**Background**

Operators of switch rooms and battery halls send people round to read meters and lamps, feel for hot joints and listen for electrical discharge. They need an indoor wheeled inspection patrol robot that makes these rounds unattended and charges itself between them.

**Goals**

- Turn on the spot in an aisle 800 mm wide, and shift sideways without turning.
- Drive at 0.9 m/s or more. From full speed, stop within 400 mm of sensing a drop in the floor.
- Sense a touch at front or rear, and stop.
- Read dials, surface temperatures and discharge noise all round, and at least 80° up and down, from lenses 650 mm or more above the floor.
- Be able to carry a camera 0.5 kg heavier.
- Run 5 hours on a 24 V supply at an average of 130 W.

**Constraints**

- At most 700 mm long, 560 mm wide and 1,000 mm high; at most 65 kg.
- Floors up to 20 mm out of plane under one wheel, with every wheel still carrying load; 40 mm ground clearance; ramps of 1 in 12.
- The dock has two sprung fingers, 70 mm apart and 129 mm above the floor, for 10 A. They reach in over the robot's rear.
- An emergency stop at least 500 mm above the floor.
- Indoors, 0 to 40 °C, with dust and an occasional drip from above.
- 120 robots a year. This is a premium product: reliable service matters more than the lowest price, but tooling must suit the volume.
- The maker is a sheet-metal and machining shop. Its press brake can't close a deep, narrow box. Moulds pay only for small parts needed by the thousand.

---

**1. Loads**

I budget 53 kg, or 520 N. Four cases size the structure:
- Just before an axle lifts in braking, two wheels carry everything: 260 N each.
- Starting up the ramp at 2.5 m/s² takes 53 × (2.5 + 0.8) = 175 N, plus about 16 N of rolling drag.
- A knock gives 3 g on battery, column and head.
- One wheel stands 20 mm high.

**2. Sideways in the aisle: mecanum wheels**

Two driven wheels with castors can turn on the spot. To shift sideways, though, a 627 mm robot must stand across the 800 mm aisle, with 86 mm left at each end. Four steered wheels would do it with eight motors. Four mecanum wheels need four.

The wheels are 203 mm in diameter, with 18 rollers at 45°. Each roller carries the wheel through 20.7° of its 20° pitch, so the next takes over without a step. Twelve rollers would have to be 69 mm long, with under 1 mm of tread over their sleeve flanges. Each TPU tread sits on a nylon sleeve, which turns on a clamped stainless spacer.

**3. All four wheels loaded: one rocking axle**

A rigid frame would lift a wheel on a twisted floor, and a mecanum robot then loses its course. Springs at each wheel would let the head sway. So the rear axle beam is bolted to the frame, and the front one rocks on a 12 mm pin. A 20 mm step over the 450 mm track needs 2.5°, or 2.8° when both wheels touch at their inner edges; the rubber buffers meet the beam at 3°.

**4. Battery low, between the axles**

650 Wh of lead-acid would weigh about 19 kg and use up the mass reserve. A 25.6 V, 30 Ah lithium iron phosphate pack holds 768 Wh in 7.5 kg. It is 115 mm wide, and the inner cross members leave 123 mm, which sets the 225 mm wheelbase. The price of so short a base is gentle braking: an estimated 4.2 m/s² lifts an axle. Drivers ramp at 2.5 m/s². The spring brakes give 4 × 4 N m / 0.1015 m = 158 N, or 3.0 m/s² at the budgeted 53 kg.

**5. Seeing, touching and stopping**

The lidar sits in a slot in a fixed column. On top of the head it would see all round, but it would turn with the cameras. In the column it sees about 230°, so the robot always reverses at 0.1 m/s, with two rear rangers.

Drop sensors in the corner blocks look ahead. Stopping takes 1.063² / (2 × 2.5) = 226 mm, plus 71 mm for one sensor frame and 34 mm for the electronics: about 330 mm.

Safety edges at both ends stand 14 mm or more proud of anything rigid. At creep speed an edge stops the robot in about 9 mm of its 12 mm stroke.

**6. Column and head**

A lifting mast isn't needed for one lens height. The column is 2.5 mm aluminium sheet, with the back and part of one side wall welded in because the brake can't close the channel. Its weakest place is the lidar slot. There 7 kg of head, heavier camera included, puts 103 N on each side wall at 3 g, and 103 N × 25 mm bends an 80 × 2.5 mm section to 31 MPa, against a yield of 65 MPa or more where welding has softened the sheet.

The thermal and zoom pods hang on one tilt shaft, so they share one drive and balance each other. The discharge detector rides above and only pans. A cable loop would force the pan axis to unwind; an 18-way slip ring lets it turn endlessly.

A spur or planetary drive would need a brake to hold aim when the stop circuit cuts the motors. I use a 2:1 belt and a 50:1 worm. Its 4° lead holds by friction.

**7. Axes: need against capacity**

- **Wheels:** 191 N × 0.1015 m / 4 = 4.8 N m each, against 8.5 rated. Each axle runs in two 6005 bearings 12 mm apart. With the floor contact at its outermost, 74 mm from the inner one, the outer one sees 260 × 74 / 12 = 1.6 kN from weight and 17 N m / 12 mm = 1.4 kN from peak side force. With 167 × 74 / 12 = 1.0 kN of drive force at right angles, that makes about 3.2 kN, against about 6.5 kN static.
- **Pan:** an estimated 0.1 kg m², brought to 40°/s in 0.25 s, needs 0.3 N m, against 3 rated. The stepper gives 0.18 × 100 × 0.4 = 7 N m at standstill, and less at speed. At 3 g, 7 kg some 75 mm above the two 6806 bearings makes 15 N m. They stand 13 mm apart, so each sees up to 1.3 kN, against 2.9 kN static.
- **Tilt:** 2.5 kg at 12.5 mm and the extra 0.5 kg at 92 mm need 0.76 N m, against 3 rated. The 6804 bearings stand 99 mm apart. The worm's peak push of 6 N m / 25 mm = 240 N, most of it on the nearer one, and the pods at 3 g load that one with about 250 N, against about 2.3 kN static.
- **Wiper:** 0.2 N m gives 5.6 N at the blade's middle, 36 mm out; the lip's drag is to be tested.

**8. Making, at 120 a year**

- **Body, lid, column, rear cover:** 5052 sheet, laser cut, folded and largely welded. A moulded shell would never repay its tool. The lid is three folded panels welded at the knees, so it is tight.
- **Axle beams and column bridge:** folded S235, reamed after bending.
- **Cross members:** 10 mm 6061 plate, tapped in the edges. The outer ones are held through slots in floor and trays, so that they can follow the folded beam's width.
- **Wheel plates:** pressed stainless blanks.
- **Rollers and sleeves:** 8,640 of each a year, enough for small moulds.
- **Shafts and worms:** turned C45; stub axles, tilt shaft and worms are also ground at their seats.
- **Head housing, cartridges, faceplates:** machined 6061.
- **Pan base:** sand-cast A356 with drafted sides, machined at its seats.
- **Pod tubes:** a 6063 extrusion with screw ports in its corners.
- **Hood:** vacuum-formed ABS with 1.2° draft.
- **Corner blocks, wedges, lead guide:** nylon powder prints, for their slopes and curved ways.

**9. Bought parts and wiring**

Gear motors with brakes, steppers, bearings, throated worm wheels, battery, drivers, safety relay, computer, lidar and cameras are bought.

Four motors at their 11 A limit draw 44 A, behind a 50 A fuse. The two stop buttons, wired in series, and the edges open the safety relay, which removes drive torque and head-motor power; the computer runs on.

The head harness rises through a 30 mm high collar on the deck, so drips leave by the column's drains. It unplugs behind the lidar, passes the slip ring, and reaches the pods through the hollow tilt shaft.

**10. Assembly**

1. Weld and coat the body; fit edges, rangers, corner blocks and charging contacts.
2. Build each beam between its cross members on the bench, and lower it in.
3. Put the drives in through the side windows; fit the wheels, like hands on each diagonal.
4. Fit trays, electronics, straps and bridge, then lid and handles.
5. Weld and coat the column; fit both stop buttons, lidar and fan.
6. Build the head core, set both worm meshes, and screw it to the column before covers and pods go on.
7. Bolt the column down over its dowels, plug in, and close the rear cover.
8. Hang the battery in from below, plug it in, close the rear door, and test the stop circuit.

**Service:** a drive comes out sideways with its wheel off. Fuses and computer lie behind the rear door. The battery comes out downward, with the robot on a stand.

**11. Check against the brief**

- **Turning in 800 mm:** met; the turning circle is 697 mm. **Sideways:** met; 503 mm wide, it has 297 mm to shift in.
- **Speed:** met, 1.06 m/s.
- **Stop at a drop within 400 mm:** 330 mm calculated; to be tested.
- **Touch stop:** met by calculation at creep speed. Missed at full speed: something that lidar and rangers overlook meets the edge with about 200 mm of braking still to come. The edges also cover only heights from 88 to 112 mm, and leave the outer 39 mm on each side, in front of the wheels, without a sensor. Before release, a safety-rated laser scanner low at the front must cut the drives early enough to stop short of contact; its field and place have to be worked out, and it adds cost and draw. Both edges must also grow taller and reach round in front of the wheels; how they then clear ramps, dock fingers and wheels, and leave rangers and drop sensors their view, is still open. The model has neither the scanner nor the larger edges yet.
- **View:** met upward by both cameras, with endless pan and 90° of tilt. Missed downward: the tilt reaches 90° there too, but looking ahead, the line of sight meets the robot's own lid beyond about 57°. Question for the buyer: is that enough, if the robot stands back from what it reads? Lenses carried out toward the body's edge would see more steeply, but cost stability. Missed for discharge noise, as the detector pans but doesn't tilt. Before release it must move onto the tilt shaft; balance, torque and cable way have to be worked out, and the model doesn't have this yet. **Lens height:** met with the head level, at 723 mm for the lower lens. At its lowest, looking down, the calculated 651.6 mm at the window leaves only 1.6 mm, which the tyres' squash may use up; to be tested. The column must grow by whatever is lacking; the height limit leaves 124 mm.
- **Heavier camera:** met on torque; the pod is full, so it must fit the present space. Question for the buyer: how big is it? A larger one needs a larger pod.
- **24 V:** met, with a 25.6 V pack and 24 V wheel motors and drivers. **5 hours at 130 W:** 768 / 130 = 5.9 h with a new pack, but missed once age or cold takes it below 85% of its capacity. A replacement interval or a larger pack must be settled before release; the average draw is to be tested.
- **Size:** met, 627 × 503 × 876 mm.
- **Mass:** 53 kg budgeted; a piece-by-piece sum comes nearer 58. Both are under 65; to be weighed.
- **Uneven floor:** met, about 22 mm before the buffers at the worst floor contact. At 20 mm they have 0.7 mm of gap left, so buffer and tray heights need tolerances to suit. **Clearance:** met, 47 mm under the hatch screws. **Ramp:** met on torque, 4.8 N m of 8.5; starting uphill, 2.5 + 0.8 = 3.3 m/s² stays under the 4.2 that lifts an axle.
- **Dock:** met; contacts 70 mm apart at 129 mm, with 15 A plug contacts for the 10 A. Whether it backs in accurately enough to meet their 26 mm faces is to be tested.
- **Emergency stop:** met, 593 mm, with one button on the column's front and one on its back. A single one would be out of reach from the robot's other end: in an 800 mm aisle, the robot leaves only 297 mm to get round it.
- **Temperature, dust, drips:** to be tested, after working out the heat inside at 40 °C. Fan and vents still need a dust filter, which isn't in the model.
- **Cost at 120 a year:** not costed; parts and tooling have to be priced before release.

Two more weak spots remain. The worms have about 0.1° of play, and their hold under vibration without power needs a test; if they creep, the steppers need brakes.

design.py (build123d, millimetres) builds the pieces and their assembly, and ends with product, the parts list, where each made piece names the folder of its shop programs. Part 1 of 4:

FILE: design.py
"""Indoor inspection patrol robot: four mecanum wheels, a lidar column and a pan-tilt sensor head."""

from functools import cache
from math import asin, atan, copysign, cos, hypot, pi, radians, sin, sqrt, tan

from build123d import *


# ---------------------------------------------------------------- sizes
# Wheels
WHEEL_D = 203
AXLE_Z = WHEEL_D / 2
AXLE_Y = 112.5  # half the wheelbase
WHEEL_X = 225  # half the track; with the rocker on its hard stop, the front wheels still clear the body by 2
ROLLERS = 18
ROLLER_AT = 91  # from the axle to a roller's axis
ROLLER_L = 47
ROLLER_ANGLE = 45
SLEEVE_D, SLEEVE_BORE, SLEEVE_L = 9, 6, 48  # a nylon plain bearing, with room to swell between the tabs
SLEEVE_FLANGE, SLEEVE_FLANGE_T = 13, 1.5  # takes the roller's thrust to the tab, and keeps the tread from creeping
SPACER_D, SPACER_BORE = 5.8, 4.2  # clamped between the tabs; the sleeve turns on it
PLATE_T = 2
TAB_AT = 24.5  # from a roller's middle to each tab
TAB_R = 3
RIM_AT = 24.3  # from the wheel's mid-plane to the rim's inner face
DISH_R, CONE_R, RIM_R = 52, 77, 82
DISH_BEND = 5
TOOTH = [(79, -13, 0), (97.5, 4, 2.5), (97.3, 18, 2.5), (94, 22.8, 2.5), (88, 22.8, 2.5), (85, 19, 2.5), (85, 7.5, 1.2), (81.7, 7.5, 1.2), (81.4, 9, 0), (79, 9, 0)]  # along the radius, across it, rounding
LIGHT_D, LIGHT_PCD, LIGHT_HOLES = 12, 80, 8
HUB_D, HUB_FLANGE, HUB_T, HUB_PCD, HUB_BOLTS = 32, 56, 6, 42, 6
HUB_IN, HUB_OUT = 22, 9  # the hub's ends, from the wheel's mid-plane
HUB_BORE, HUB_KEY, HUB_KEY_L, HUB_KEYWAY = 20, 6, 20, 2.8  # DIN 6885 A 6 x 6

# Axles, all
DRIVE_X = 158  # the reducer's face
DRIVE_L, DRIVE_FRAME, DRIVE_PILOT, DRIVE_PCD, DRIVE_SHAFT, DRIVE_KEY = 146, 60, 50, 70, 14, 5  # 60 mm planetary reducer
HOUSING_W, HOUSING_UP, HOUSING_DOWN, HOUSING_L, NOSE_D, NOSE_L = 69, 38, 32, 26, 56, 40
HOUSING_SCREWS = [(side * across, along) for side in (-1, 1) for across, along in ((13, 7), (18, 20))]  # staggered: a ring spanner reaches all four through the side window
AXLE_BEARINGS_AT, AXLE_SEAL_AT = 4, 32  # 6005 and a 30 x 47 x 7 seal, from the reducer's face
AXLE_SHOULDER = WHEEL_X - HUB_IN - DRIVE_X
AXLE_END = WHEEL_X + HUB_OUT - 1 - DRIVE_X
AXLE_KEY_AT, SOCKET_L, SOCKET_KEYWAY = 59, 29, 21.5
SOCKET_D = DRIVE_SHAFT + 0.03  # 14 F7, so that the axle's bearings and the reducer's don't strain each other
RELIEF_D, RELIEF_L = 19.2, 4.5  # the slotting tool runs out here
BEAM_T, BEAM_HALF, BEAM_DOWN, BEAM_PLAY = 4, 185, 18, 0.7
BEAM_Y = HOUSING_W / 2 + BEAM_PLAY + BEAM_T
BEAM_BOLT = (100, 18)  # the rear beam's bolts: along the axle, over it
PIN_D, PIN_HEAD, PIN_SCREW, BUSH_D, BUSH_FLANGE, ROCKER_PLAY = 12, 34, 11, 18, 3, 0.3
ROCK = 3  # degrees each way to the buffers; at 3.6 a bearing housing lands on the floor
BUFFER_X, BUFFER_D = 140, 20

# Body
BODY_X, BODY_Y, BEVEL = 190, 280, 55
SHELL_T, SKIRT_Z = 2.5, 78
FLOOR_T, FLOOR_Z, FLOOR_FLAT = 4, 54, 180
FLOOR_TOP = FLOOR_Z + FLOOR_T
SEAM = 0.1  # root gap of a weld
AXLE_WINDOW = (86, 60, 158)  # width, bottom, top
DECK_Z, DECK_X, KNEE_FRONT, KNEE_REAR = 297, 86, -84, 222
SIDE_SLOPE, END_SLOPE = tan(radians(20)), tan(radians(15.5))
LID_T, LID_OVER = 2, 1
RANGER_X, RANGER_Z, RANGER_D = 78, 163, 26
SIDE_RANGER = (-24, 223)
REAR_RANGER_X = 100
LABEL = (62, 37, 1)
LABEL_Z = 162
BUMPER_Z, BUMPER_H, BUMPER_T, BUMPER_FLAT, BUMPER_R, BUMPER_SWEEP = 88, 24, 20, 112, 128, 42
BUMPER_OUT = 11  # from wall to rail: an edge's face stands 14 before the rangers and 15 behind the charging contacts
BUMPER_ENDS = [Pos(), Rot(0, 0, 180)]
GUSSET_Z, GUSSET_BEVEL, GUSSET_SWEEP = (BUMPER_Z, 104.5), 37, 35  # their undersides, and how far they follow bevel and rail
BLOCK_Y, BLOCK_Z, BLOCK_W, BLOCK_WALL = 200, 205, 44, 3
BLOCK = [(22, 26), (-11, 10), (-20, -19), (8, -24)]  # side view of a front block
BLOCK_SCREWS, BLOCK_CABLE, BUSH_HOLE = [(11, 13), (-3, -14)], (2, 0), 9
DROP_SCREWS = (13, 35)
DROP_AIM, DROP_SUNK, DROP_WALL = 38, 1.2, 2.5  # a drop sensor looks so many degrees out from plumb, off a seat that is steeper than the block's face
DROP_SENSOR, DROP_EYE = (31, 12, 11), 3  # its size, and from its screws to its eye
HANDLE_X, HANDLE_Y, HANDLE_L, HANDLE_W, HANDLE_H, HANDLE_PITCH = 141, 24, 128, 25, 38, 104
LAMP_Y, PROBE_Y = -168, -118
ANTENNA = (-160, 197)
WEDGE_D, WEDGE_H = 23, 5.5
BACKING_D, BACKING_T, ANTENNA_HOLE = 48, 3, 18.5
ANTENNA_STEM, N_PLUG_GRIP, N_PLUG_L = 32, 8, 26  # N connector, IEC 61169-16
PLINTH_X, PLINTH_Y, PLINTH_L, PLINTH_H = 120, 180, 60, 4
GAS_SCREWS = [(-50, 0), (50, 0)]
DOOR, DOOR_WAY, DOOR_Z = (252, 112), (224, 88), 202
DOOR_SCREWS = [(x, z) for x in (-119, 119) for z in (-39, 39)]
KEY_X, KEY_Z = 55, 226  # the key switch
CONTACT_X, CONTACT_Z, CONTACT_SCREW_X, CONTACT_D, CONTACT_HEAD = 35, 129, 64, 26, 8  # the dock's sprung fingers reach them over the rear edge
INSULATOR = (144, 30, 10)

# Frame and trays, all
MEMBER_T, MEMBER_X, TOWER_X, TRAY_Z, TRAY_T, TRAY_X, TRAY_END = 10, 186, 80, 165, 4, 180, 235
FRONT_BAY, REAR_BAY = BEAM_Y + BUSH_FLANGE + ROCKER_PLAY + MEMBER_T / 2, BEAM_Y + MEMBER_T / 2  # from an axle to the middle of its cross members
MEMBER_Y = (-AXLE_Y - FRONT_BAY, -AXLE_Y + FRONT_BAY, AXLE_Y - REAR_BAY, AXLE_Y + REAR_BAY)
MEMBER_FEET, TRAY_SCREW_X, BRIDGE_SCREW_X = (-150, 0, 150), 165, 34
MEMBER_RELIEF = 6  # off each lower corner, clear of the floor's fillet weld
MEMBER_FLOAT = 1  # each way, in slots: the outer members stand where the folded beam's width puts them
WING_X, WING_END = 58, 262  # of the rear tray, for the battery's socket
BRIDGE_T = 8
BRIDGE_Z = DECK_Z - LID_T - BRIDGE_T
BATTERY = (290, 115, 180)  # slid to the keyholes' eyes, it leaves 17 behind the left ranger for that one's lead
BATTERY_Y, STRAP_T, STRAP_X, STRAP_W, STRAP_SCREW_Y = 3, 2, 128, 22, 82
BATTERY_SCREWS = [(x, y) for x in (-115, 115) for y in (-40, 40)]
BATTERY_GLAND = (-48, 40, BATTERY[2] + 9)
BATTERY_TOP = FLOOR_Z + BATTERY[2]
BATTERY_PLAY, BATTERY_HATCH, HATCH_FEET, HATCH_SLIDE, HATCH_EYE = (6, 4), (360, 166), (-75, 75), 12, 11
PAD, PAD_FITTED = (60, 6), 4  # foam under each strap: length and thickness
TRAY_GROMMET = 30
UNITS = {  # bought electronics: size, and the places on the trays
    "Motor driver": ((84, 58, 26), [(x, -184, 90) for x in (-93, -31, 31, 93)]),
    "Breaker block": ((80, 28, 30), [(-142, -184, 90)]),
    "Contactor": ((40, 44, 52), [(-90, -103, 0)]),
    "Precharge resistor": ((36, 16, 14), [(-40, -102, 90)]),
    "Safety relay": ((66, 44, 48), [(72, -103, 0)]),
    "Computer": ((128, 100, 42), [(-88, 182, 0)]),
    "Fuse block": ((80, 24, 28), [(7, 183, 90)]),
    "Battery socket": ((88, 24, 18), [(0, 248, 0)]),
    "Converter": ((80, 42, 28), [(-68, 102, 0)]),
    "Network switch": ((80, 42, 24), [(68, 102, 0)]),
}
TERMINAL, RJ45 = (9, 7.5, 6, 12), (12, 10, 14, 16)  # a socket's width, height, depth and pitch; RJ45 takes the 11.7 plug of IEC 60603-7
SOCKETS = {  # kind, how many in a row, rows
    "Motor driver": (TERMINAL, 6, 1), "Breaker block": (TERMINAL, 6, 1), "Contactor": (TERMINAL, 3, 2), "Precharge resistor": (TERMINAL, 2, 1), "Safety relay": (TERMINAL, 5, 2),
    "Computer": (RJ45, 7, 1), "Fuse block": (TERMINAL, 4, 2), "Battery socket": (TERMINAL, 7, 1), "Converter": (TERMINAL, 5, 1), "Network switch": (RJ45, 3, 2),
}
BATTERY_PLUG = (24, 14, 22)
EAR, EAR_T = 10, 2
BOARD_T, STANDOFF_H = 1.6, 8
BASE_BOARD, BASE_BOARD_AT = (136, 92), (90, 182)
HEAD_BOARD, HEAD_BOARD_Y = (96, 100), 115
BASE_PLUGS = {name: (12.5 * (k - 3.5), -39) for k, name in enumerate(
    ["front right ranger", "right ranger", "front right drop sensor", "rear right drop sensor", "rear left drop sensor", "front left drop sensor", "left ranger", "front left ranger"])} | {
    "supply": (-48, 38), "head": (-29, 39), "head cut": (-13, 39), "safety": (0, 39), "gas sensor": (13, 39), "lamp": (25, 39), "fan": (35, 39), "computer": (46, 39),
    "probe": (-62, -10), "rear right ranger": (-62, -24), "rear left ranger": (62, -24), "battery": (62, -8), "drives": (62, 8)}
HEAD_PLUGS = {  # one for each load; none has more than four ways, so that each passes through spindle and tilt shaft
    "pan encoder": (-24, -43), "tilt encoder": (-8, -43), "tilt motor": (8, -43), "pan motor": (24, -43), "detector": (-36, 18),
    "slip ring": (42, 18), "slip ring CAN": (43, 5), "thermal link": (-20, 35), "camera link": (-7, 35), "light sensor": (-4, 27), "park switch": (39, 35),
    "thermal pod": (-32, 43), "thermal video": (-20, 43), "camera video": (-7, 43), "camera pod": (3, 43), "lamps": (11, 43), "wiper": (19, 43), "wiper encoder": (30, 43)}
BUNDLE = {2: 2.2, 3: 2.4, 4: 2.7, 8: 3.7, 10: 4.2}  # a head lead's diameter, by its wires of 1.1

# Column
COLUMN_X, COLUMN_FRONT, COLUMN_BACK, COLUMN_TOP, COLUMN_R, COLUMN_T = 73, -56, 120, 621, 12, 2.5
COLUMN_SEAM = 64  # the left wall is welded here and ground flush, as the brake can't close so deep a channel
FOOT_T, FOOT_X, FOOT_FRONT, FOOT_BACK = 4, 80, -82, 146
COLUMN_Z = DECK_Z + FOOT_T
FOOT_SCREWS = [(x, y) for y in (-70, 134) for x in (-58, 58)]
FOOT_DOWELS = [(-38, 134), (38, 134)]  # they keep the lidar's and the cameras' aim when the column has been off
FOOT_SLOT = 8  # the second dowel stands in a slot, which takes up what the welds shrink
DECK_HOLE, DECK_HOLE_Y, COLLAR_H, COLLAR_WALL, COLLAR_FLANGE = 60, 12, 30, 3, 72
SLOT_Z, SLOT_H, SLOT_Y = 525, 50, 15
VENTS, VENT_W, VENT_H, VENT_PITCH, VENT_Y, VENT_Z = 6, 58, 9.5, 20, 31, 399
DRAIN_W, DRAIN_H, DRAIN_Y = 20, 2.5, 40
WEEP_W = 10  # through the foot's left side, level with the lid
COVER_PLAY, LIDAR_PLAY = 0.5, 0.3  # a side, between the column's walls and the rear cover's ears or the lidar bracket's flanges, which spring out to them
COVER_T, COVER_BACK, COVER_Z, COVER_H = 2, 150, 481, 174
COVER_SCREWS = [(95, 454), (95, 530)]
COVER_EAR = (83, 492, 102)  # front edge, middle, height
LIDAR_D, LIDAR_H, LIDAR_Y, LIDAR_Z, LIDAR_PCD = 109, 81, 5, 472.5, 80
LIDAR_SCREWS = [(-20, 486), (15, 486)]
BAFFLE_Y = 68
LIDAR_GAP, TRIM_W, TRIM_T = 1, 5, 0.7
CAP_T, CAP_HOLE = 6, 64
FAN, FAN_PITCH, FAN_Z = 60, 50, 347
SERVICE_WAY, SERVICE_Z = (96, 136), 472  # behind the rear cover
RADIO, RADIO_Z, RADIO_SCREWS, RADIO_JACKS = (84, 110, 22), 503, [(0, -40), (0, 40)], [(-20, -1), (20, -1)]
COUPLER, COUPLER_Z, COUPLER_SCREWS, COUPLER_X = (76, 32, 20), 490, [(-31, 0), (31, 0)], (-16, 0, 16)  # the head's leads unplug here
STOP_X, STOP_Z = 30, 593  # emergency stop and reset button, on the column's back, and a second stop on its front; 22 under the cap, for a socket on their nuts

# Head; its own origin is where pan and tilt cross
PAN_Y, TILT_Z = 20, 744
BASE_W, BASE_T, BASE_BOSS, BASE_H, BASE_SCREW, BASE_RIB = 120, 5, 93, 24, 52, 24
BASE_ROOM_D, BASE_ROOM_H, NECK_SEAT = 62, 11, 2
NECK_D, NECK_PCD = 42, 33
NECK_DOWEL_ANGLE = 30
NECK_SLOT, NECK_SLOT_DEPTH = 4, 6  # the seat centres the spindle; its dowel only clocks it, in a radial slot
SLIP_D, SLIP_L, SLIP_FLANGE, SLIP_PCD = 22, 33, 44.5, 35  # 22 mm capsule slip ring
ROTOR_D, ROTOR_L, ROTOR_FLAT = 8, 8, 3.2
CASE_W, CASE_TOP, CASE_BOTTOM, CASE_R = 112, 30, -87, 7
CASE_WALL, CASE_FLOOR, CASE_ROOF, CASE_COVER_T = 10, 11, 7, 10
CASE_IN = CASE_W / 2 - CASE_WALL
CASE_SCREWS = [(x, z) for x in (-24, 24) for z in (CASE_TOP - 3.5, CASE_BOTTOM + 3.5)] + [(x, z) for x in (-52.5, 52.5) for z in (1, -72)]
HATCH = (76, 72)
TOP_SCREWS = [(x, y) for x in (-50.5, 50.5) for y in (-28, 28)]
PAN_FLANGE, PAN_BARREL, PAN_PCD = 68, 50, 59
TILT_FLANGE, TILT_SPIGOT, TILT_PCD = 56, 40, 48
POD_X, POD_Z, POD_W, POD_H, POD_L, POD_R, POD_WALL, POD_END = 108, -12.5, 84, 95, 180, 6, 3, 8
POD_SCREWS = [(x, y) for x in (-36, 36) for y in (-42, 42)]
POD_PLUG = 12
POD_HUB_D, POD_HUB_L, POD_HUB_SPIGOT, POD_HUB_PCD, POD_KEY_AT = 44, 16, 28, 35, 9.5
POD_IN = POD_X - POD_W / 2
THERMAL, BEZEL_D, MICROPHONE = (0, -5.5), 58, (30, 22.5)
DOME_D, DOME_CLEAR, DOME_R, DOME_T, GERMANIUM = 36.9, 32.9, 60, 2, 4  # the thermal window, and its refractive index
WINDOW, WINDOW_D, WINDOW_T = (4, -8.5), 48, 3
LAMPS, LAMP_D, LIGHT_SENSOR, LIGHT_SENSOR_D = [(-12.5, 30), (20.5, 30)], 17, (4, 36), 10
WIPER, WIPER_L, WIPER_W, WIPER_PARK, WIPER_SWEEP, WIPER_LIFT, WIPER_T, WIPER_PITCH = (-23, -29), 62, 7, 6, 100, 2.5, 5, 11
BLADE_L, BLADE_T, BLADE_BEND = 48, 0.8, 0.3  # the lip stands this much too deep, and bends on the glass
WIPER_GLAND = (6.5, 1.8)  # for an O-ring 4 x 1.5
PARK_AT, PARK_MAGNET, PARK_WALL = 40, (4, 2), 2.2  # a magnet in the parked arm works a Hall switch through the faceplate
SLED_W, SLED_T, SLED_FRONT, SLED_BACK = 44, 12, -38, 68
SLED_SCREWS, SLED_HOLES = [(0, -25), (0, 25)], [(-10, -32), (10, -17), (-10, 33), (10, 60)]
SPACER_T, TOP_PLATE_T = 2, 6
GASKET, GASKET_T = (87, 83), 3  # foam, squeezed to the spacer's thickness
DUST_WALL_Y, DUST_WALL_T = -48, 6
TOP_X, TOP_FRONT, TOP_BACK, TOP_KNEE, TOP_H, TOP_TAIL, TOP_R, TOP_WALL = 58, -185, 186, 24, 94, 63, 8, 2.5
HOOD_DRAFT = 1.2
HOOD_GAP, HOOD_BLOCK, INSERT_D = 0.2, (11, 12, 7), 4  # the hood stands on its blocks, not on its trimmed edge
HOOD_SCREWS = [(side * (TOP_X - TOP_WALL - HOOD_BLOCK[0] / 2), y) for side in (-1, 1) for y in (TOP_FRONT + 14, -86, TOP_BACK - 14)]
DETECTOR_D, DETECTOR_Z, DETECTOR_Y, ARCH_W, ARCH_Z, NOSE_SCREW = 72, 41, -145, 77, 42.5, 24

# Worm drives of the head, all
MODULE, TEETH, WORM_D, WORM_L, GEAR_W, GEAR_HUB, GEAR_L, GEAR_BORE, GEAR_KEY, GEAR_KEYWAY = 1, 50, 14, 20, 8, 30, 12, 22, 4, 1.8
LEAD, BACKLASH = 3.15, 0.04  # 0.09 degrees at the head
CENTRES, GEAR_TIP = 32, 53
PAN_GEAR_Z, TILT_GEAR_X = -52, 22
FOOT_AT = CASE_IN - TILT_GEAR_X  # from a worm down to its bracket's foot
NEAR_ARM, FAR_ARM = (-25, -19), (15, 20)
BRACKET_DOWEL, BRACKET_SCREWS = (-18.5, -7), [(-8, -7), (8, -7)]
BRACKET_FLOAT, BRACKET_SUNK = 0.4, 4.5  # a bracket swings on its dowel, so far each way at its screws, to set the mesh
RETAINER, RETAINER_SCREWS = (24, 37, 3.4), [(0, -15), (0, 15)]
RETAINER_GAP = 0.1  # it stands off the bracket, so that its screws clamp the bearing's flange
MOTOR_FLOAT = 0.6  # each way in its holes, to set the belt
STEPPER, STEPPER_L, STEPPER_PITCH, STEPPER_PILOT = 35, 34, 26, 22  # NEMA 14
SMALL_PULLEY, LARGE_PULLEY, BELT_TEETH, BELT_CENTRES = 20, 40, 65, 34.41  # GT2
PULLEY_AT = NEAR_ARM[0] - 1.5
PAN_RING, TILT_RING, TILT_RING_X, READER_GAP, READER_SCREW = 50, 38, -33, 0.5, 13
SHAFT_HALF, SHAFT_BORE = POD_IN + POD_HUB_L, 12
SHAFT_WAY, SHAFT_WAY_X, BUSH_WALL = (14.5, 11.5, 3), 37.7, 0.9  # where the pods' cables enter the tilt shaft
GUIDE_Z, GUIDE_T, GUIDE_STEM, GUIDE_SLIT, GUIDE_BEND = -33, 11, 12, 4, 11.5
GUIDE_WAY, GUIDE_OFF, GUIDE_END = (9, 6.4), -1, 25  # the way holds the slip ring's 18 wires, in four leads; it stands off the pan axis to clear the spindle's mouth
GUIDE_ARM = [(-7, -7), (GUIDE_END, -7), (GUIDE_END, 5.5), (33, 5.5), (39.5, -1), (CASE_IN, -1), (CASE_IN, 15), (30, 15), (15, 7), (-7, 7)]
GUIDE_SCREWS = (3, 11)

# Threads and fasteners
PITCH = {2: 0.4, 2.5: 0.45, 3: 0.5, 4: 0.7, 5: 0.8, 6: 1, 8: 1.25}
CLEAR = {2: 2.4, 2.5: 2.9, 3: 3.4, 4: 4.5, 5: 5.5, 6: 6.6, 8: 9}
LEAD_IN = 0.5
K5, N7 = 0.005, -0.02  # a ball bearing's shaft and housing
DRIVEN, SLIDING = -0.02, 0.02  # a dowel's two holes
CLINCH = {4: (5.4, 7.9, 2), 6: (8.7, 11, 4)}  # hole, body, height

UP = (Align.CENTER, Align.CENTER, Align.MIN)
DOWN = (Align.CENTER, Align.CENTER, Align.MAX)
X, Y, Z = Vector(1, 0, 0), Vector(0, 1, 0), Vector(0, 0, 1)


# ---------------------------------------------------------------- features
def facing(origin, normal, x_way=None):
    """A place whose z looks along normal."""
    return Location(Plane(origin=origin, z_dir=normal, x_dir=x_way or (Y if abs(Vector(normal).X) > 0.99 else X)))


def on(place, points):
    return [place * Pos(*point) for point in points]


def square(x, y):
    return [(i * x, j * y) for i in (-1, 1) for j in (-1, 1)]


def circle_of(d, count, start=0):
    return [(d / 2 * cos(radians(start + k * 360 / count)), d / 2 * sin(radians(start + k * 360 / count))) for k in range(count)]


def drill(places, d, depth):
    with Locations(*places):
        Cylinder(d / 2, depth, align=DOWN, mode=Mode.SUBTRACT)


def seat(places, d, depth):
    """A bore with a lead-in."""
    drill(places, d, depth)
    with Locations(*places):
        Cone(d / 2, d / 2 + LEAD_IN, LEAD_IN, align=DOWN, mode=Mode.SUBTRACT)


def tap(places, d, depth):
    """A blind thread, drilled two pitches deeper."""
    drill(places, d, depth)
    drill(places, d - PITCH[d], depth + 2 * PITCH[d])


def countersink(places, d, depth):
    """For ISO 10642."""
    drill(places, CLEAR[d], depth)
    with Locations(*places):
        Cone(CLEAR[d] / 2, 1.12 * d, 1.12 * d - CLEAR[d] / 2, align=DOWN, mode=Mode.SUBTRACT)


def pierce(places, d, thickness):
    """A hole through sheet."""
    drill([place * Pos(0, 0, 0.5) for place in places], d, thickness + 1)


def keyseat(place, length, width, depth):
    with BuildSketch(Plane(place)) as slot:
        SlotOverall(length, width)
    extrude(slot.sketch, amount=-depth, mode=Mode.SUBTRACT)


def float_slots(places, d, thickness):
    """Screw holes in sheet, drawn out along y."""
    for place in places:
        keyseat(place * Rot(0, 0, 90), CLEAR[d] + 2 * MEMBER_FLOAT, CLEAR[d], thickness)


def keyway(width, to, start, end):
    """Broached along z, on the +x side of a bore."""
    with Locations((0, 0, start)):
        Box(to, width, end - start, align=(Align.MIN, Align.CENTER, Align.MIN), mode=Mode.SUBTRACT)


def corners(profile):
    """A turned profile of (diameter, z) or (diameter, z, chamfer), as points (radius, z)."""
    plain, points = [Vector(p[0] / 2, p[1]) for p in profile], []
    for k, p in enumerate(profile):
        ends = [plain[k] + (plain[n % len(plain)] - plain[k]).normalized() * p[2] for n in (k - 1, k + 1)] if len(p) > 2 else [plain[k]]
        points += [(end.X, end.Y) for end in ends]
    return points


def outline(points, plane=Plane.XY):
    """A polygon; a third number rounds that corner."""
    with BuildSketch(plane) as sketch:
        turn = sum(a[0] * b[1] - a[1] * b[0] for a, b in zip(points, [*points[1:], points[0]]))
        Polygon(*[p[:2] for p in (points if turn > 0 else points[::-1])], align=None)
        for radius in {p[2] for p in points if len(p) > 2 and p[2]}:
            fillet([v for v in sketch.vertices() if any(p[2:] == (radius,) and hypot(v.X - p[0], v.Y - p[1]) < 1e-4 for p in points)], radius)
    return sketch.sketch


def half_section(profile):
    return outline(corners(profile), Plane.XZ)


def folded(path, thickness, radius, plane=Plane.XY):
    """The edge of a folded sheet that lies to the left of path; radius is the inner one."""
    path = [Vector(*p) for p in path]
    ways = [(b - a).normalized() for a, b in zip(path, path[1:])]
    near, far = [], []
    for point, before, after in zip(path, [ways[0], *ways], [*ways, ways[-1]]):
        turn = before.cross(after).Z
        mitre = point + Z.cross(before + after) * (thickness / (1 + before.dot(after)))
        radii = (0, 0) if abs(turn) < 1e-9 else (radius + thickness, radius) if turn > 0 else (radius, radius + thickness)
        near.append((point.X, point.Y, radii[0]))
        far.append((mitre.X, mitre.Y, radii[1]))
    return outline(near + far[::-1], plane)


def across(x):
    """A plane for side views (y, z)."""
    return Plane.YZ.offset(x)


def front_view(y):
    """A plane for front views (x, z); it looks toward -y."""
    return Plane.XZ.offset(-y)


# ---------------------------------------------------------------- wheels
ROLLER_WAY = {hand: Vector(0, hand * sin(radians(ROLLER_ANGLE)), cos(radians(ROLLER_ANGLE))) for hand in (1, -1)}
HUB = [(HUB_BORE, -HUB_IN, 0.5), (HUB_D, -HUB_IN, 0.5), (HUB_D, -HUB_T / 2), (HUB_FLANGE, -HUB_T / 2, 0.5), (HUB_FLANGE, HUB_T / 2, 0.5),
       (HUB_D, HUB_T / 2), (HUB_D, HUB_OUT, 0.5), (HUB_BORE, HUB_OUT, 0.5)]
DISH = [(HUB_T / 2, DISH_R), (RIM_AT, CONE_R)]
TAB_CORNER = TAB_AT * sqrt(2) - RIM_AT


def tab_place(hand):
    """On the outer face of the first tab, at the roller's axis."""
    return facing(X * ROLLER_AT + ROLLER_WAY[hand] * (TAB_AT + PLATE_T), ROLLER_WAY[hand], X)


def dish_section(start, end):
    return folded([(start, HUB_T / 2), *[(r, z) for z, r in DISH], (end, RIM_AT)], PLATE_T, DISH_BEND, Plane.XZ)


def tooth_section(hand, x, back=-16, reach=16):
    return folded([(hand * u, z) for u, z in [(back, RIM_AT), (TAB_CORNER, RIM_AT), (TAB_CORNER + reach, RIM_AT - reach)]][::hand], PLATE_T, TAB_R, across(x))


def make_wheel_plate(hand=1):
    with BuildPart() as tooth:
        extrude(tooth_section(hand, RIM_R - 2), amount=WHEEL_D / 2 - RIM_R + 2)
        extrude(outline([(r, hand * u, rounding) for r, u, rounding in TOOTH]), amount=2 * RIM_AT, mode=Mode.INTERSECT)
        pierce([tab_place(hand)], 4.1, PLATE_T)
    with BuildPart() as plate:
        revolve(dish_section(HUB_D / 2 + 0.1, RIM_R), Axis.Z)
        with PolarLocations(0, ROLLERS):
            add(tooth.part)
        face = Pos(0, 0, HUB_T / 2 + PLATE_T)
        pierce(on(face, circle_of(HUB_PCD, HUB_BOLTS)), CLEAR[5], PLATE_T)
        pierce(on(face, circle_of(LIGHT_PCD, LIGHT_HOLES, 22.5)), LIGHT_D, PLATE_T)
    return plate.part


def make_right_hand_plate():
    return make_wheel_plate(1)


def make_left_hand_plate():
    return make_wheel_plate(-1)


def make_roller():
    """Its barrel follows the wheel's circle."""
    end = WHEEL_D / 2 - hypot(ROLLER_AT, ROLLER_L / 2 * sin(radians(ROLLER_ANGLE)))
    with BuildPart() as roller:
        with BuildSketch(Plane.XZ):
            with BuildLine():
                Polyline((end, ROLLER_L / 2), (SLEEVE_D / 2, ROLLER_L / 2), (SLEEVE_D / 2, -ROLLER_L / 2), (end, -ROLLER_L / 2))
                ThreePointArc((end, -ROLLER_L / 2), (WHEEL_D / 2 - ROLLER_AT, 0), (end, ROLLER_L / 2))
            make_face()
        revolve(axis=Axis.Z)
        add(make_roller_sleeve(), mode=Mode.SUBTRACT)
    return roller.part


def make_roller_sleeve():
    with BuildPart() as sleeve:
        Cylinder(SLEEVE_D / 2, SLEEVE_L)
        with Locations(*[(0, 0, end * (SLEEVE_L - SLEEVE_FLANGE_T) / 2) for end in (-1, 1)]):
            Cylinder(SLEEVE_FLANGE / 2, SLEEVE_FLANGE_T)
        Hole(SLEEVE_BORE / 2)
    return sleeve.part


def make_roller_spacer():
    with BuildPart() as spacer:
        Cylinder(SPACER_D / 2, 2 * TAB_AT)
        Hole(SPACER_BORE / 2)
    return spacer.part


def make_wheel_hub():
    with BuildPart() as hub:
        revolve(half_section(HUB), Axis.Z)
        keyway(HUB_KEY, HUB_BORE / 2 + HUB_KEYWAY, -HUB_IN, HUB_OUT)
        drill(on(Pos(0, 0, HUB_T / 2), circle_of(HUB_PCD, HUB_BOLTS)), CLEAR[5], HUB_T)
    return hub.part


# ---------------------------------------------------------------- axles
# The socket takes the reducer's 14 mm shaft; the groove is for DIN 471 25 x 1.2.
STUB_AXLE = [(0, SOCKET_L), (SOCKET_D, SOCKET_L), (SOCKET_D, SOCKET_KEYWAY + RELIEF_L), (RELIEF_D, SOCKET_KEYWAY + RELIEF_L), (RELIEF_D, SOCKET_KEYWAY), (SOCKET_D, SOCKET_KEYWAY),
             (SOCKET_D, 0.8, 0.5), (25 + K5, 0.8, 0.4), (25 + K5, AXLE_BEARINGS_AT - 1.3), (23.9, AXLE_BEARINGS_AT - 1.3), (23.9, AXLE_BEARINGS_AT),
             (25 + K5, AXLE_BEARINGS_AT), (25 + K5, AXLE_BEARINGS_AT + 24), (30, AXLE_BEARINGS_AT + 24, 0.5), (30, AXLE_SHOULDER, 1), (HUB_BORE - 0.02, AXLE_SHOULDER),
             (HUB_BORE - 0.02, AXLE_END, 1), (0, AXLE_END)]
PIN_L = 2 * FRONT_BAY + MEMBER_T + 2
ROCKER_PIN = [(0, 3), (PIN_HEAD, 3, 0.5), (PIN_HEAD, 0), (PIN_D - 0.04, 0), (PIN_D - 0.04, -PIN_L, 1.5), (0, -PIN_L)]


def make_stub_axle():
    with BuildPart() as axle:
        revolve(half_section(STUB_AXLE), Axis.Z)
        keyway(DRIVE_KEY, DRIVE_SHAFT / 2 + 2.3, 0, SOCKET_KEYWAY)
        keyseat(facing((HUB_BORE / 2, 0, AXLE_KEY_AT), X, Z), HUB_KEY_L, HUB_KEY, 3.5)
        tap([Pos(0, 0, AXLE_END)], 8, 17)
    return axle.part


def make_bearing_housing():
    with BuildPart() as housing:
        with BuildSketch():
            with Locations((0, (HOUSING_UP - HOUSING_DOWN) / 2)):
                RectangleRounded(HOUSING_W, HOUSING_UP + HOUSING_DOWN, 6)
        extrude(amount=HOUSING_L)
        Cylinder(NOSE_D / 2, NOSE_L, align=UP)
        back = facing((0, 0, 0), -Z)
        seat([back], DRIVE_PILOT, AXLE_BEARINGS_AT)
        seat([back * Pos(0, 0, -AXLE_BEARINGS_AT)], 47 + N7, 24)  # two 6005
        drill([back], 41, NOSE_L)
        seat([Pos(0, 0, NOSE_L)], 47, NOSE_L - AXLE_SEAL_AT)
        drill(on(Pos(0, 0, HOUSING_L), circle_of(DRIVE_PCD, 4, 45)), CLEAR[5], HOUSING_L)
        tap([facing((x, HOUSING_UP, z), Y) for x, z in HOUSING_SCREWS], 6, 13.5)
    return housing.part


def beam_screws():
    return [Pos(side * (DRIVE_X + along), y, HOUSING_UP + BEAM_T) for side in (-1, 1) for y, along in HOUSING_SCREWS]


def make_axle_beam():
    top = HOUSING_UP + BEAM_T
    with BuildPart() as beam:
        extrude(folded([(BEAM_Y, -BEAM_DOWN), (BEAM_Y, top), (-BEAM_Y, top), (-BEAM_Y, -BEAM_DOWN)], BEAM_T, BEAM_T, across(0)), amount=BEAM_HALF, both=True)
        with BuildSketch(Plane.XY.offset(top)):
            RectangleRounded(110, 34, 10)  # for the motors' cables
        extrude(amount=-BEAM_T, mode=Mode.SUBTRACT)
        pierce(beam_screws(), CLEAR[6], BEAM_T)
        for side in (-1, 1):
            pierce([facing((0, side * BEAM_Y, 0), Y * side)], BUSH_D, BEAM_T)
            pierce([facing((x * BEAM_BOLT[0], side * BEAM_Y, BEAM_BOLT[1]), Y * side) for x in (-1, 1)], CLINCH[6][0], BEAM_T)
    return beam.part


def make_rocker_pin():
    with BuildPart() as pin:
        revolve(half_section(ROCKER_PIN), Axis.Z)
        countersink([Pos(PIN_SCREW, 0, 3)], 4, 3)  # one screw keeps it in, and from turning
    return pin.part


# ---------------------------------------------------------------- body
def roof(x, y):
    """The height of the lid's top."""
    return DECK_Z - SIDE_SLOPE * max(abs(x) - DECK_X, 0) - END_SLOPE * max(KNEE_FRONT - y, y - KNEE_REAR, 0)


def roof_normal(x, y):
    return Vector(SIDE_SLOPE * ((x > DECK_X) - (x < -DECK_X)), END_SLOPE * ((y > KNEE_REAR) - (y < KNEE_FRONT)), 1).normalized()


def on_roof(x, y):
    return facing((x, y, roof(x, y)), roof_normal(x, y), roof_normal(x, y).cross(-Y))


def plan(inset=0):
    """The body's eight corners, anticlockwise from the rear right."""
    x, y, short = BODY_X - inset, BODY_Y - inset, BEVEL - inset * (2 - sqrt(2))
    return [(short - x, y), (-x, y - short), (-x, short - y), (short - x, -y), (x - short, -y), (x, short - y), (x, y - short), (x - short, y)]


FLOOR_PATH = [(-BODY_Y, SKIRT_Z), (-FLOOR_FLAT - SKIRT_Z + FLOOR_Z, SKIRT_Z), (-FLOOR_FLAT, FLOOR_Z), (FLOOR_FLAT, FLOOR_Z), (FLOOR_FLAT + SKIRT_Z - FLOOR_Z, SKIRT_Z), (BODY_Y, SKIRT_Z)]
FRONT_WALL, REAR_WALL = facing((0, -BODY_Y, 0), -Y, X), facing((0, BODY_Y, 0), Y, -X)
BLOCKS = [(side, end) for end in (-1, 1) for side in (-1, 1)]
EDGE_CABLE_Z, EDGE_HOLE = BUMPER_Z + BUMPER_H / 2, 7


def trim_to_lid(path, bend):
    """Cuts the walls along path to the lid's underside, square to the sheet."""
    def under(p):
        return roof(p.X, p.Y) - LID_T / roof_normal(p.X, p.Y).Z - 0.15

    path = [Vector(*p) for p in path]
    for k, (a, b) in enumerate(zip(path, path[1:])):
        way, length = (b - a).normalized(), (b - a).length
        knees = [(v - u) / w for w, u, vs in ((way.X, a.X, (-DECK_X, DECK_X)), (way.Y, a.Y, (KNEE_FRONT, KNEE_REAR))) if abs(w) > 0.9 for v in vs]
        start, end = bend * (k > 0), length - bend * (k < len(path) - 2)
        top = [(s, under(a + way * s)) for s in sorted([start, end, *[s for s in knees if start + 1 < s < end - 1]])]
        wall = Plane(a, way, way.cross(Z))
        extrude(outline([*top, (end, DECK_Z + 1), (start, DECK_Z + 1)], wall), amount=-SHELL_T, mode=Mode.SUBTRACT)
        if k < len(path) - 2:  # the top of each bend is level
            after = (path[k + 2] - b).normalized()
            first, last = b - way * bend, b + after * bend
            centre = first + Z.cross(way) * 2 * SHELL_T
            zone = [(p.X, p.Y) for p in (centre, first * 2 - centre, last * 2 - centre)]
            extrude(outline(zone, Plane.XY.offset(min(under(first), under(b), under(last)))), amount=DECK_Z, mode=Mode.SUBTRACT)


def block_place(side, end):
    return facing((side * BODY_X, end * BLOCK_Y, BLOCK_Z), Z, X * side)


def block_points(side, end, points):
    """Places on the body's side wall, under a corner block."""
    return [facing((side * BODY_X, end * (BLOCK_Y - y), BLOCK_Z + z), X * side) for y, z in points]


def side_ranger_place(side):
    return facing((side * BODY_X, *SIDE_RANGER), X * side)


def rear_ranger_place(side):
    return facing((side * REAR_RANGER_X, BODY_Y, CONTACT_Z), Y)


def make_body_shell():
    path = plan()[1:7]
    with BuildPart() as shell:
        extrude(folded(path, SHELL_T, SHELL_T, Plane.XY.offset(FLOOR_Z)), amount=DECK_Z - FLOOR_Z)
        trim_to_lid(path, 2 * SHELL_T * tan(pi / 8))
        extrude(outline([(-BODY_Y - 1, SKIRT_Z), *FLOOR_PATH[1:-1], (BODY_Y, SKIRT_Z), (BODY_Y, 0), (-BODY_Y - 1, 0)], across(0)), amount=BODY_X + 1, both=True, mode=Mode.SUBTRACT)
        width, bottom, top = AXLE_WINDOW
        with BuildSketch(across(0)):
            with Locations((-AXLE_Y, (bottom + top) / 2), (AXLE_Y, (bottom + top) / 2)):
                RectangleRounded(width, top - bottom, 4)
        extrude(amount=BODY_X + 1, both=True, mode=Mode.SUBTRACT)
        pierce([*on(FRONT_WALL, [(-RANGER_X, RANGER_Z), (RANGER_X, RANGER_Z)]), side_ranger_place(-1), side_ranger_place(1)], 18.3, SHELL_T)
        pierce(on(FRONT_WALL, [(0, EDGE_CABLE_Z)]), EDGE_HOLE, SHELL_T)
        for block in BLOCKS:
            pierce(block_points(*block, BLOCK_SCREWS), 3.2, SHELL_T)
            pierce(block_points(*block, [BLOCK_CABLE]), BUSH_HOLE, SHELL_T)
    return shell.part


def make_rear_wall():
    left, right = plan()[6], plan()[1]
    short = SHELL_T / 2 + SEAM / 2  # room for the corner welds
    path = [(left[0] - short, left[1] + short), plan()[7], plan()[0], (right[0] + short, right[1] + short)]
    with BuildPart() as wall:
        extrude(folded(path, SHELL_T, SHELL_T, Plane.XY.offset(SKIRT_Z)), amount=DECK_Z - SKIRT_Z)
        trim_to_lid(path, 2 * SHELL_T * tan(pi / 8))
        with BuildSketch(Plane(REAR_WALL * Pos(0, DOOR_Z))):
            RectangleRounded(*DOOR_WAY, 6)
        extrude(amount=-SHELL_T, mode=Mode.SUBTRACT)
        pierce(on(REAR_WALL * Pos(0, DOOR_Z), DOOR_SCREWS), CLINCH[4][0], SHELL_T)
        pierce(on(REAR_WALL, [(-CONTACT_X, CONTACT_Z), (CONTACT_X, CONTACT_Z)]), 16.4, SHELL_T)
        pierce(on(REAR_WALL, [(-CONTACT_SCREW_X, CONTACT_Z), (CONTACT_SCREW_X, CONTACT_Z)]), CLEAR[4], SHELL_T)
        pierce([rear_ranger_place(-1), rear_ranger_place(1)], 18.3, SHELL_T)
        pierce(on(REAR_WALL, [(0, EDGE_CABLE_Z)]), EDGE_HOLE, SHELL_T)
    return wall.part


def make_service_door():
    """Fuses, computer, base board and the plugs of column and battery lie behind it."""
    top = Pos(0, 0, SHELL_T)
    with BuildPart() as door:
        with BuildSketch():
            RectangleRounded(*DOOR, 8)
        extrude(amount=SHELL_T)
        pierce(on(top, DOOR_SCREWS), CLEAR[4], SHELL_T)
        pierce(on(top, [(-KEY_X, KEY_Z - DOOR_Z)]), 22.3, SHELL_T)
    return door.part


def floor_screws(members):
    return [facing((x, y, FLOOR_Z), -Z) for y in members for x in MEMBER_FEET]


def hatch_screws(z):
    return [facing((x, y, z), -Z) for y in MEMBER_Y[1:3] for x in HATCH_FEET]


def make_floor():
    with BuildPart() as floor:
        extrude(folded(FLOOR_PATH, FLOOR_T, 1.25 * FLOOR_T, across(0)), amount=BODY_X, both=True)
        extrude(outline([(*p, 4) for p in plan(SHELL_T + SEAM)]), amount=DECK_Z, mode=Mode.INTERSECT)
        with BuildSketch(Plane.XY.offset(FLOOR_Z)):
            with Locations((HATCH_SLIDE / 2, BATTERY_Y)):
                RectangleRounded(BATTERY[0] + BATTERY_PLAY[0] + HATCH_SLIDE, BATTERY[1] + BATTERY_PLAY[1], 3)
        extrude(amount=FLOOR_T, mode=Mode.SUBTRACT)
        pierce(floor_screws(MEMBER_Y[1:3]) + hatch_screws(FLOOR_Z), CLEAR[5], FLOOR_T)
        float_slots(floor_screws(MEMBER_Y[::3]), 5, FLOOR_T)
    return floor.part


def battery_screws():
    return [facing((x, BATTERY_Y + y, FLOOR_Z - FLOOR_T), -Z) for x, y in BATTERY_SCREWS]


def make_battery_hatch():
    """The battery is screwed to it. It hangs on its slackened screws until it is slid to the keyholes' eyes, and then comes out downward."""
    with BuildPart() as hatch:
        with BuildSketch(Plane.XY.offset(FLOOR_Z)):
            with Locations((0, sum(MEMBER_Y[1:3]) / 2)):
                RectangleRounded(*BATTERY_HATCH, 8)
            for feet, width in ((MEMBER_FEET, HATCH_EYE), (HATCH_FEET, CLEAR[5])):  # round the heads of the floor's screws, and the shanks of its own
                with Locations(*[(x - HATCH_SLIDE / 2, y) for y in MEMBER_Y[1:3] for x in feet]):
                    SlotCenterToCenter(HATCH_SLIDE, width, mode=Mode.SUBTRACT)
            with Locations(*[(x - HATCH_SLIDE, y) for y in MEMBER_Y[1:3] for x in HATCH_FEET]):
                Circle(HATCH_EYE / 2, mode=Mode.SUBTRACT)
        extrude(amount=-FLOOR_T)
        countersink(battery_screws(), 5, FLOOR_T)
    return hatch.part


def bumper_point(side, angle, out=0):
    r = BUMPER_R + out
    return side * (BUMPER_FLAT + r * sin(radians(angle))), BUMPER_R - BODY_Y - BUMPER_OUT - r * cos(radians(angle))


def bumper_band(inner, outer, plane, sweep=BUMPER_SWEEP):
    with BuildSketch(plane) as band:
        with BuildLine():
            for out in (inner, outer):
                Line(bumper_point(-1, 0, out), bumper_point(1, 0, out))
                for side in (-1, 1):
                    ThreePointArc(*[bumper_point(side, angle, out) for angle in (0, sweep / 2, sweep)])
            for side in (-1, 1):
                Line(bumper_point(side, sweep, inner), bumper_point(side, sweep, outer))
        make_face()
    return band.sketch


def make_bumper_rail():
    with BuildPart() as rail:
        extrude(bumper_band(0, SHELL_T, Plane.XY.offset(BUMPER_Z)), amount=BUMPER_H)
        pierce(on(FRONT_WALL, [(0, EDGE_CABLE_Z, BUMPER_OUT + SHELL_T)]), EDGE_HOLE, SHELL_T)
    return rail.part


def make_bumper_gusset():
    """Lies between the body and the rail, from bevel to bevel; two of them box the rail."""
    (x, y), ends = plan(-SEAM)[4], [bumper_point(side, GUSSET_SWEEP, -SEAM) for side in (-1, 1)]
    with BuildPart() as gusset:
        with BuildSketch():
            with BuildLine():
                Line(bumper_point(-1, 0, -SEAM), bumper_point(1, 0, -SEAM))
                for side, end in zip((-1, 1), ends):
                    ThreePointArc(bumper_point(side, 0, -SEAM), bumper_point(side, GUSSET_SWEEP / 2, -SEAM), end)
                    Line(end, (side * (x + GUSSET_BEVEL), y + GUSSET_BEVEL))
                FilletPolyline((-x - GUSSET_BEVEL, y + GUSSET_BEVEL), (-x, y), (x, y), (x + GUSSET_BEVEL, y + GUSSET_BEVEL), radius=2 * SHELL_T + SEAM)
            make_face()
        extrude(amount=SHELL_T)
    return gusset.part


def handle_screws(side):
    return on(on_roof(side * HANDLE_X, HANDLE_Y), [(0, -HANDLE_PITCH / 2), (0, HANDLE_PITCH / 2)])


def lid_facet(points):
    """A flat facet under the roof, given by its corners seen from above."""
    x, y = (sum(p[k] for p in points) / len(points) for k in (0, 1))
    plane = Plane(on_roof(x, y))
    extrude(outline([tuple(plane.to_local_coords(Vector(*p, roof(*p))))[:2] for p in points], plane), amount=-LID_T)


def lid_bend(a, b, first, second):
    """The bend along the crease from a to b, between facets with these normals."""
    a, b = Vector(*a, roof(*a)), Vector(*b, roof(*b))
    centre = a - (first + second) * (2 * LID_T / (1 + first.dot(second)))
    along = first.cross(second).normalized()
    with BuildSketch(Plane(centre, first, along.cross(first) * -1)) as strip:
        with Locations((1.5 * LID_T, (b - a).dot(along) / 2)):
            Rectangle(LID_T, (b - a).length)
    revolve(strip.sketch, Axis(centre, along), first.get_angle(second))


def lid_panel(start, end):
    """The lid from start to end in y, folded twice. At a knee its lower edge stands a root gap from the next panel's."""
    middle, (x_out, y_short), (x_short, y_out) = roof_normal(0, (start + end) / 2), *plan(-LID_OVER)[6:]
    short = (LID_T * tan(atan(END_SLOPE) / 2) + SEAM / 2) * middle.Z
    start, end = start + short * (start > -y_out), end - short * (end < y_out)
    first = [(x_out, start)] if start > -y_out else [(x_short, start), (x_out, -y_short)]
    last = [(x_out, end)] if end < y_out else [(x_out, y_short), (x_short, end)]
    wing = roof_normal(BODY_X, (start + end) / 2)
    setback = 2 * LID_T * tan(radians(middle.get_angle(wing)) / 2)
    beyond = middle.cross(wing).normalized().cross(wing) * setback
    lid_facet([(setback - DECK_X, start), (DECK_X - setback, start), (DECK_X - setback, end), (setback - DECK_X, end)])
    for side in (-1, 1):
        lid_facet([(side * x, y) for x, y in [(DECK_X + beyond.X, start + beyond.Y), *first, *last, (DECK_X + beyond.X, end + beyond.Y)]])
        lid_bend((side * DECK_X, start), (side * DECK_X, end), middle, roof_normal(side * BODY_X, (start + end) / 2))

def make_lid_front():
    with BuildPart() as front:
        lid_panel(-BODY_Y - LID_OVER, KNEE_FRONT)
        pierce([on_roof(0, LAMP_Y)], 22.3, LID_T)
        pierce([on_roof(0, PROBE_Y)], 12.3, LID_T)
    return front.part


def make_lid_rear():
    with BuildPart() as rear:
        lid_panel(KNEE_REAR, BODY_Y + LID_OVER)
    return rear.part


def make_lid():
    """The deck and its two wings. Front and rear are welded to it from edge to edge and ground flush, so that the lid is tight."""
    # The weld metal that fills both knees is not drawn
    with BuildPart() as lid:
        lid_panel(KNEE_FRONT, KNEE_REAR)
        deck = Pos(0, 0, DECK_Z)
        pierce(on(deck, FOOT_SCREWS), CLEAR[8], LID_T)
        pierce(on(deck, FOOT_DOWELS), CLEAR[6], LID_T)
        pierce(on(deck, [(0, DECK_HOLE_Y)]), DECK_HOLE, LID_T)
        pierce(on(deck * Pos(0, PLINTH_Y), GAS_SCREWS), CLEAR[4], LID_T)
        pierce(on(deck, [(0, PLINTH_Y)]), 10, LID_T)
        pierce(handle_screws(-1) + handle_screws(1), CLEAR[6], LID_T)
        pierce([on_roof(*ANTENNA) * Pos(-0.4, 0)], ANTENNA_HOLE, LID_T)
    return lid.part


def make_deck_collar():
    """Bedded on the lid inside the column: what drips in stays out of the cable way, and leaves by the foot's weep slot."""
    bore, spigot = DECK_HOLE - 2 * COLLAR_WALL, DECK_HOLE - 0.5
    with BuildPart() as collar:
        revolve(half_section([(bore, -2 * LID_T), (spigot, -2 * LID_T, 0.5), (spigot, 0), (COLLAR_FLANGE, 0), (COLLAR_FLANGE, COLLAR_WALL), (DECK_HOLE, COLLAR_WALL),
                              (DECK_HOLE, COLLAR_H), (bore, COLLAR_H)]), Axis.Z)
        fillet([edge for edge in collar.edges().filter_by(GeomType.CIRCLE) if abs(edge.radius - bore / 2) < 0.01], 1.5)
    return collar.part


def make_antenna_wedge():
    """A pair of these holds the antenna upright on the sloping lid."""
    with BuildPart() as wedge:
        Cylinder(WEDGE_D / 2, 2 * WEDGE_H, align=DOWN)
        Hole(16.3 / 2)
        split(bisect_by=Plane((0, 0, -WEDGE_H), z_dir=roof_normal(*ANTENNA)), keep=Keep.TOP)
    return wedge.part


def make_antenna_backing():
    """Spreads a knock on the antenna under the lid."""
    with BuildPart() as backing:
        Cylinder(BACKING_D / 2, BACKING_T, align=DOWN)
        Hole(ANTENNA_HOLE / 2)
    return backing.part


def make_plinth():
    """Levels the deck under the gas sensor."""
    drop = DECK_Z - roof(PLINTH_X, 0)
    with BuildPart() as plinth:
        extrude(outline([(-PLINTH_X, PLINTH_H), (-PLINTH_X, -drop), (-DECK_X, 0), (DECK_X, 0), (PLINTH_X, -drop), (PLINTH_X, PLINTH_H)], front_view(0)), amount=PLINTH_L / 2, both=True)
        fillet(plinth.edges().filter_by(Axis.Z), 4)
        drill(on(Pos(0, 0, PLINTH_H), GAS_SCREWS), CLEAR[4], PLINTH_H)
        drill([Pos(0, 0, PLINTH_H)], 10, PLINTH_H)
    return plinth.part


def drop_seat(hand):
    """Under the heads of a drop sensor's two screws, in a corner block's sloping face; hand * y runs up the seat."""
    top, bottom = Vector(0, *BLOCK[1]), Vector(0, *BLOCK[2])
    normal = Vector(0, -cos(radians(DROP_AIM)), sin(radians(DROP_AIM)))
    at = bottom + (top - bottom).normalized() * 6.5 - normal * DROP_SUNK
    return facing((0, hand * at.Y, at.Z), (0, hand * normal.Y, normal.Z), X)


def make_corner_block_a():
    inside, width = drop_seat(1) * Pos(8, 0, -DROP_WALL), BLOCK_W - 8 - BLOCK_WALL
    screws = on(drop_seat(1), [(x, 0) for x in DROP_SCREWS])
    with BuildPart() as room:
        with BuildSketch(across(8)):
            add(offset(outline(BLOCK), -BLOCK_WALL, kind=Kind.INTERSECTION, mode=Mode.PRIVATE))
        extrude(amount=width)
        split(bisect_by=Plane(inside), keep=Keep.BOTTOM)
    with BuildPart() as block:
        extrude(outline(BLOCK, across(0)), amount=BLOCK_W)
        add(room.part, mode=Mode.SUBTRACT)
        with Locations(inside * Pos(0, -5)):  # open below, where the drop sensor looks at the floor
            Box(width, 30, DROP_SENSOR[2] + 5, align=(Align.MIN, Align.CENTER, Align.MAX), mode=Mode.SUBTRACT)
        drill(screws, CLEAR[3], DROP_WALL)
        drill([place * Pos(0, 0, 4) for place in screws], 6.2, 4)
        drill([facing((0, *p), -X) for p in BLOCK_SCREWS], 2.3, 8)
        with Locations(facing((0, *BLOCK_CABLE), -X)):  # a bush takes the cable through the wall
            Cylinder(BUSH_HOLE / 2 - 0.2, SHELL_T + 1, align=UP)
            Cylinder(2.5, 16, mode=Mode.SUBTRACT)
    return block.part


def make_corner_block_b():
    with BuildPart() as block:
        add(mirror(make_corner_block_a(), Plane.XZ, mode=Mode.PRIVATE))
    return block.part


def make_rating_plate():
    with BuildPart() as plate:
        with BuildSketch():
            RectangleRounded(*LABEL[:2], 1.5)
        extrude(amount=LABEL[2])
    return plate.part


CONTACT_GRIP = INSULATOR[2] + SHELL_T + 3
CONTACT = [(0, CONTACT_HEAD), (CONTACT_D, CONTACT_HEAD, 1.5), (CONTACT_D, 0), (6, 0), (6, -CONTACT_GRIP - 14, 0.8), (0, -CONTACT_GRIP - 14)]  # M6 stud
LUG_T, LUG_L = 1.7, 18  # a 6 mm2 ring terminal between two nuts
LUGS = [facing((x, BODY_Y + INSULATOR[2] - CONTACT_GRIP - 3, CONTACT_Z), -Y, Z) for x in (-CONTACT_X, CONTACT_X)]


def make_contact_block():
    with BuildPart() as block:
        with BuildSketch():
            RectangleRounded(*INSULATOR[:2], 6)
        extrude(amount=INSULATOR[2])
        with Locations((-CONTACT_X, 0), (CONTACT_X, 0)):  # collars keep the studs off the wall
            Cylinder(8, CONTACT_GRIP - INSULATOR[2], align=DOWN)
        face = Pos(0, 0, INSULATOR[2])
        drill(on(face, [(-CONTACT_X, 0), (CONTACT_X, 0)]), 6.2, CONTACT_GRIP)
        countersink(on(face, [(-CONTACT_SCREW_X, 0), (CONTACT_SCREW_X, 0)]), 4, INSULATOR[2])
    return block.part


def make_charging_contact():
    with BuildPart() as contact:
        revolve(half_section(CONTACT), Axis.Z)
    return contact.part


# ---------------------------------------------------------------- frame, all
def make_cross_member(tower=False):
    """Drawn upright at y = 0; the inner ones rise to the bridge."""
    side = [(MEMBER_X - MEMBER_RELIEF, FLOOR_TOP), (MEMBER_X, FLOOR_TOP + MEMBER_RELIEF), (MEMBER_X, TRAY_Z)]
    if tower:
        screw = FOOT_SCREWS[1][0]  # the tips of the column's screws reach into two notches
        side += [(TOWER_X + 25, TRAY_Z, 5), (TOWER_X, BRIDGE_Z), (screw + 8, BRIDGE_Z), (screw + 8, BRIDGE_Z - 7, 3), (screw - 8, BRIDGE_Z - 7, 3), (screw - 8, BRIDGE_Z)]
    with BuildPart() as member:
        extrude(outline([*side, *[(-p[0], *p[1:]) for p in side[::-1]]], front_view(0)), amount=MEMBER_T / 2, both=True)
        with BuildSketch(front_view(0)):
            with Locations((-54, 112), (54, 112)):
                RectangleRounded(64, 72, 10)
            with Locations((-143, 112), (143, 112)):
                RectangleRounded(56, 56, 10)
            if tower:
                with Locations((0, 214)):
                    RectangleRounded(130, 92, 14)
        extrude(amount=MEMBER_T, both=True, mode=Mode.SUBTRACT)
        face = facing((0, -MEMBER_T / 2, AXLE_Z), -Y, X)
        pierce([face], PIN_D, MEMBER_T)
        pierce(on(face, [(-BEAM_BOLT[0], BEAM_BOLT[1]), BEAM_BOLT]), CLEAR[6], MEMBER_T)
        tap([facing((x, 0, FLOOR_TOP), -Z) for x in MEMBER_FEET], 5, 13.5)
        tap([Pos(x, 0, TRAY_Z) for x in (-TRAY_SCREW_X, TRAY_SCREW_X)], 5, 13.5)
        if tower:
            tap([Pos(x, 0, BRIDGE_Z) for x in (-BRIDGE_SCREW_X, BRIDGE_SCREW_X)], 5, 11.5)
            tap([facing((x, 0, FLOOR_TOP), -Z) for x in HATCH_FEET], 5, 13.5)
            pierce(on(face, [(0, PIN_SCREW)]), 4, MEMBER_T)
            countersink(on(face, [(-BEAM_BOLT[0], BEAM_BOLT[1]), BEAM_BOLT]), 6, MEMBER_T)  # the battery passes here
    return member.part


def make_inner_cross_member():
    return make_cross_member(tower=True)


def make_outer_cross_member():
    return make_cross_member()


def bridge_screws():
    return [Pos(x, y, DECK_Z - LID_T) for y in MEMBER_Y[1:3] for x in (-BRIDGE_SCREW_X, BRIDGE_SCREW_X)]


def make_bridge():
    """Carries column and handles under the lid."""
    knee, top, wing = DECK_X - LID_T * tan(atan(SIDE_SLOPE) / 2), DECK_Z - LID_T, HANDLE_X + 16
    tip = top - (wing - knee) * SIDE_SLOPE
    with BuildPart() as bridge:
        extrude(folded([(wing, tip), (knee, top), (-knee, top), (-wing, tip)], BRIDGE_T, 1.5 * BRIDGE_T, front_view(FOOT_BACK)), amount=FOOT_BACK - FOOT_FRONT)
        for side in (-1, 1):
            with BuildSketch(Plane(on_roof(side * HANDLE_X, HANDLE_Y))):
                with Locations((-side * 8, 0)):
                    RectangleRounded(40, HANDLE_PITCH - 36, 10)
                with Locations((0, -HANDLE_PITCH / 2 - 48), (0, HANDLE_PITCH / 2 + 48)):
                    RectangleRounded(84, 64, 10)
            extrude(amount=-2 * BRIDGE_T, mode=Mode.SUBTRACT)
            drill(handle_screws(side), 6, LID_T + BRIDGE_T)
        with BuildSketch(Plane.XY.offset(top)):
            with Locations((0, 1)):
                RectangleRounded(116, 96, 14)
            with Locations((0, 100)):
                RectangleRounded(84, 40, 14)
        extrude(amount=-BRIDGE_T, mode=Mode.SUBTRACT)
        pierce(on(Pos(0, 0, top), FOOT_SCREWS), 8, BRIDGE_T)
        pierce(on(Pos(0, 0, top), FOOT_DOWELS), 6 + DRIVEN, BRIDGE_T)
        countersink(bridge_screws(), 5, BRIDGE_T)
    return bridge.part


def unit_places(name):
    return [Pos(x, y, TRAY_Z + TRAY_T) * Rot(0, 0, turn) for x, y, turn in UNITS[name][1]]


def ears(size):
    return [(side * (size[0] + EAR) / 2, 0) for side in (-1, 1)]


def board_holes(size):
    return square(size[0] / 2 - 5, size[1] / 2 - 5)


def members(end):
    """Where an axle's inner and outer cross member stand."""
    return MEMBER_Y[2:] if end > 0 else MEMBER_Y[1::-1]


def tray_screws(end):
    return [Pos(x, y, TRAY_Z + TRAY_T) for y in members(end) for x in (-TRAY_SCREW_X, TRAY_SCREW_X)]


def strap_screws(end):
    return [Pos(x, BATTERY_Y + end * STRAP_SCREW_Y, TRAY_Z + TRAY_T) for x in (-STRAP_X, STRAP_X)]
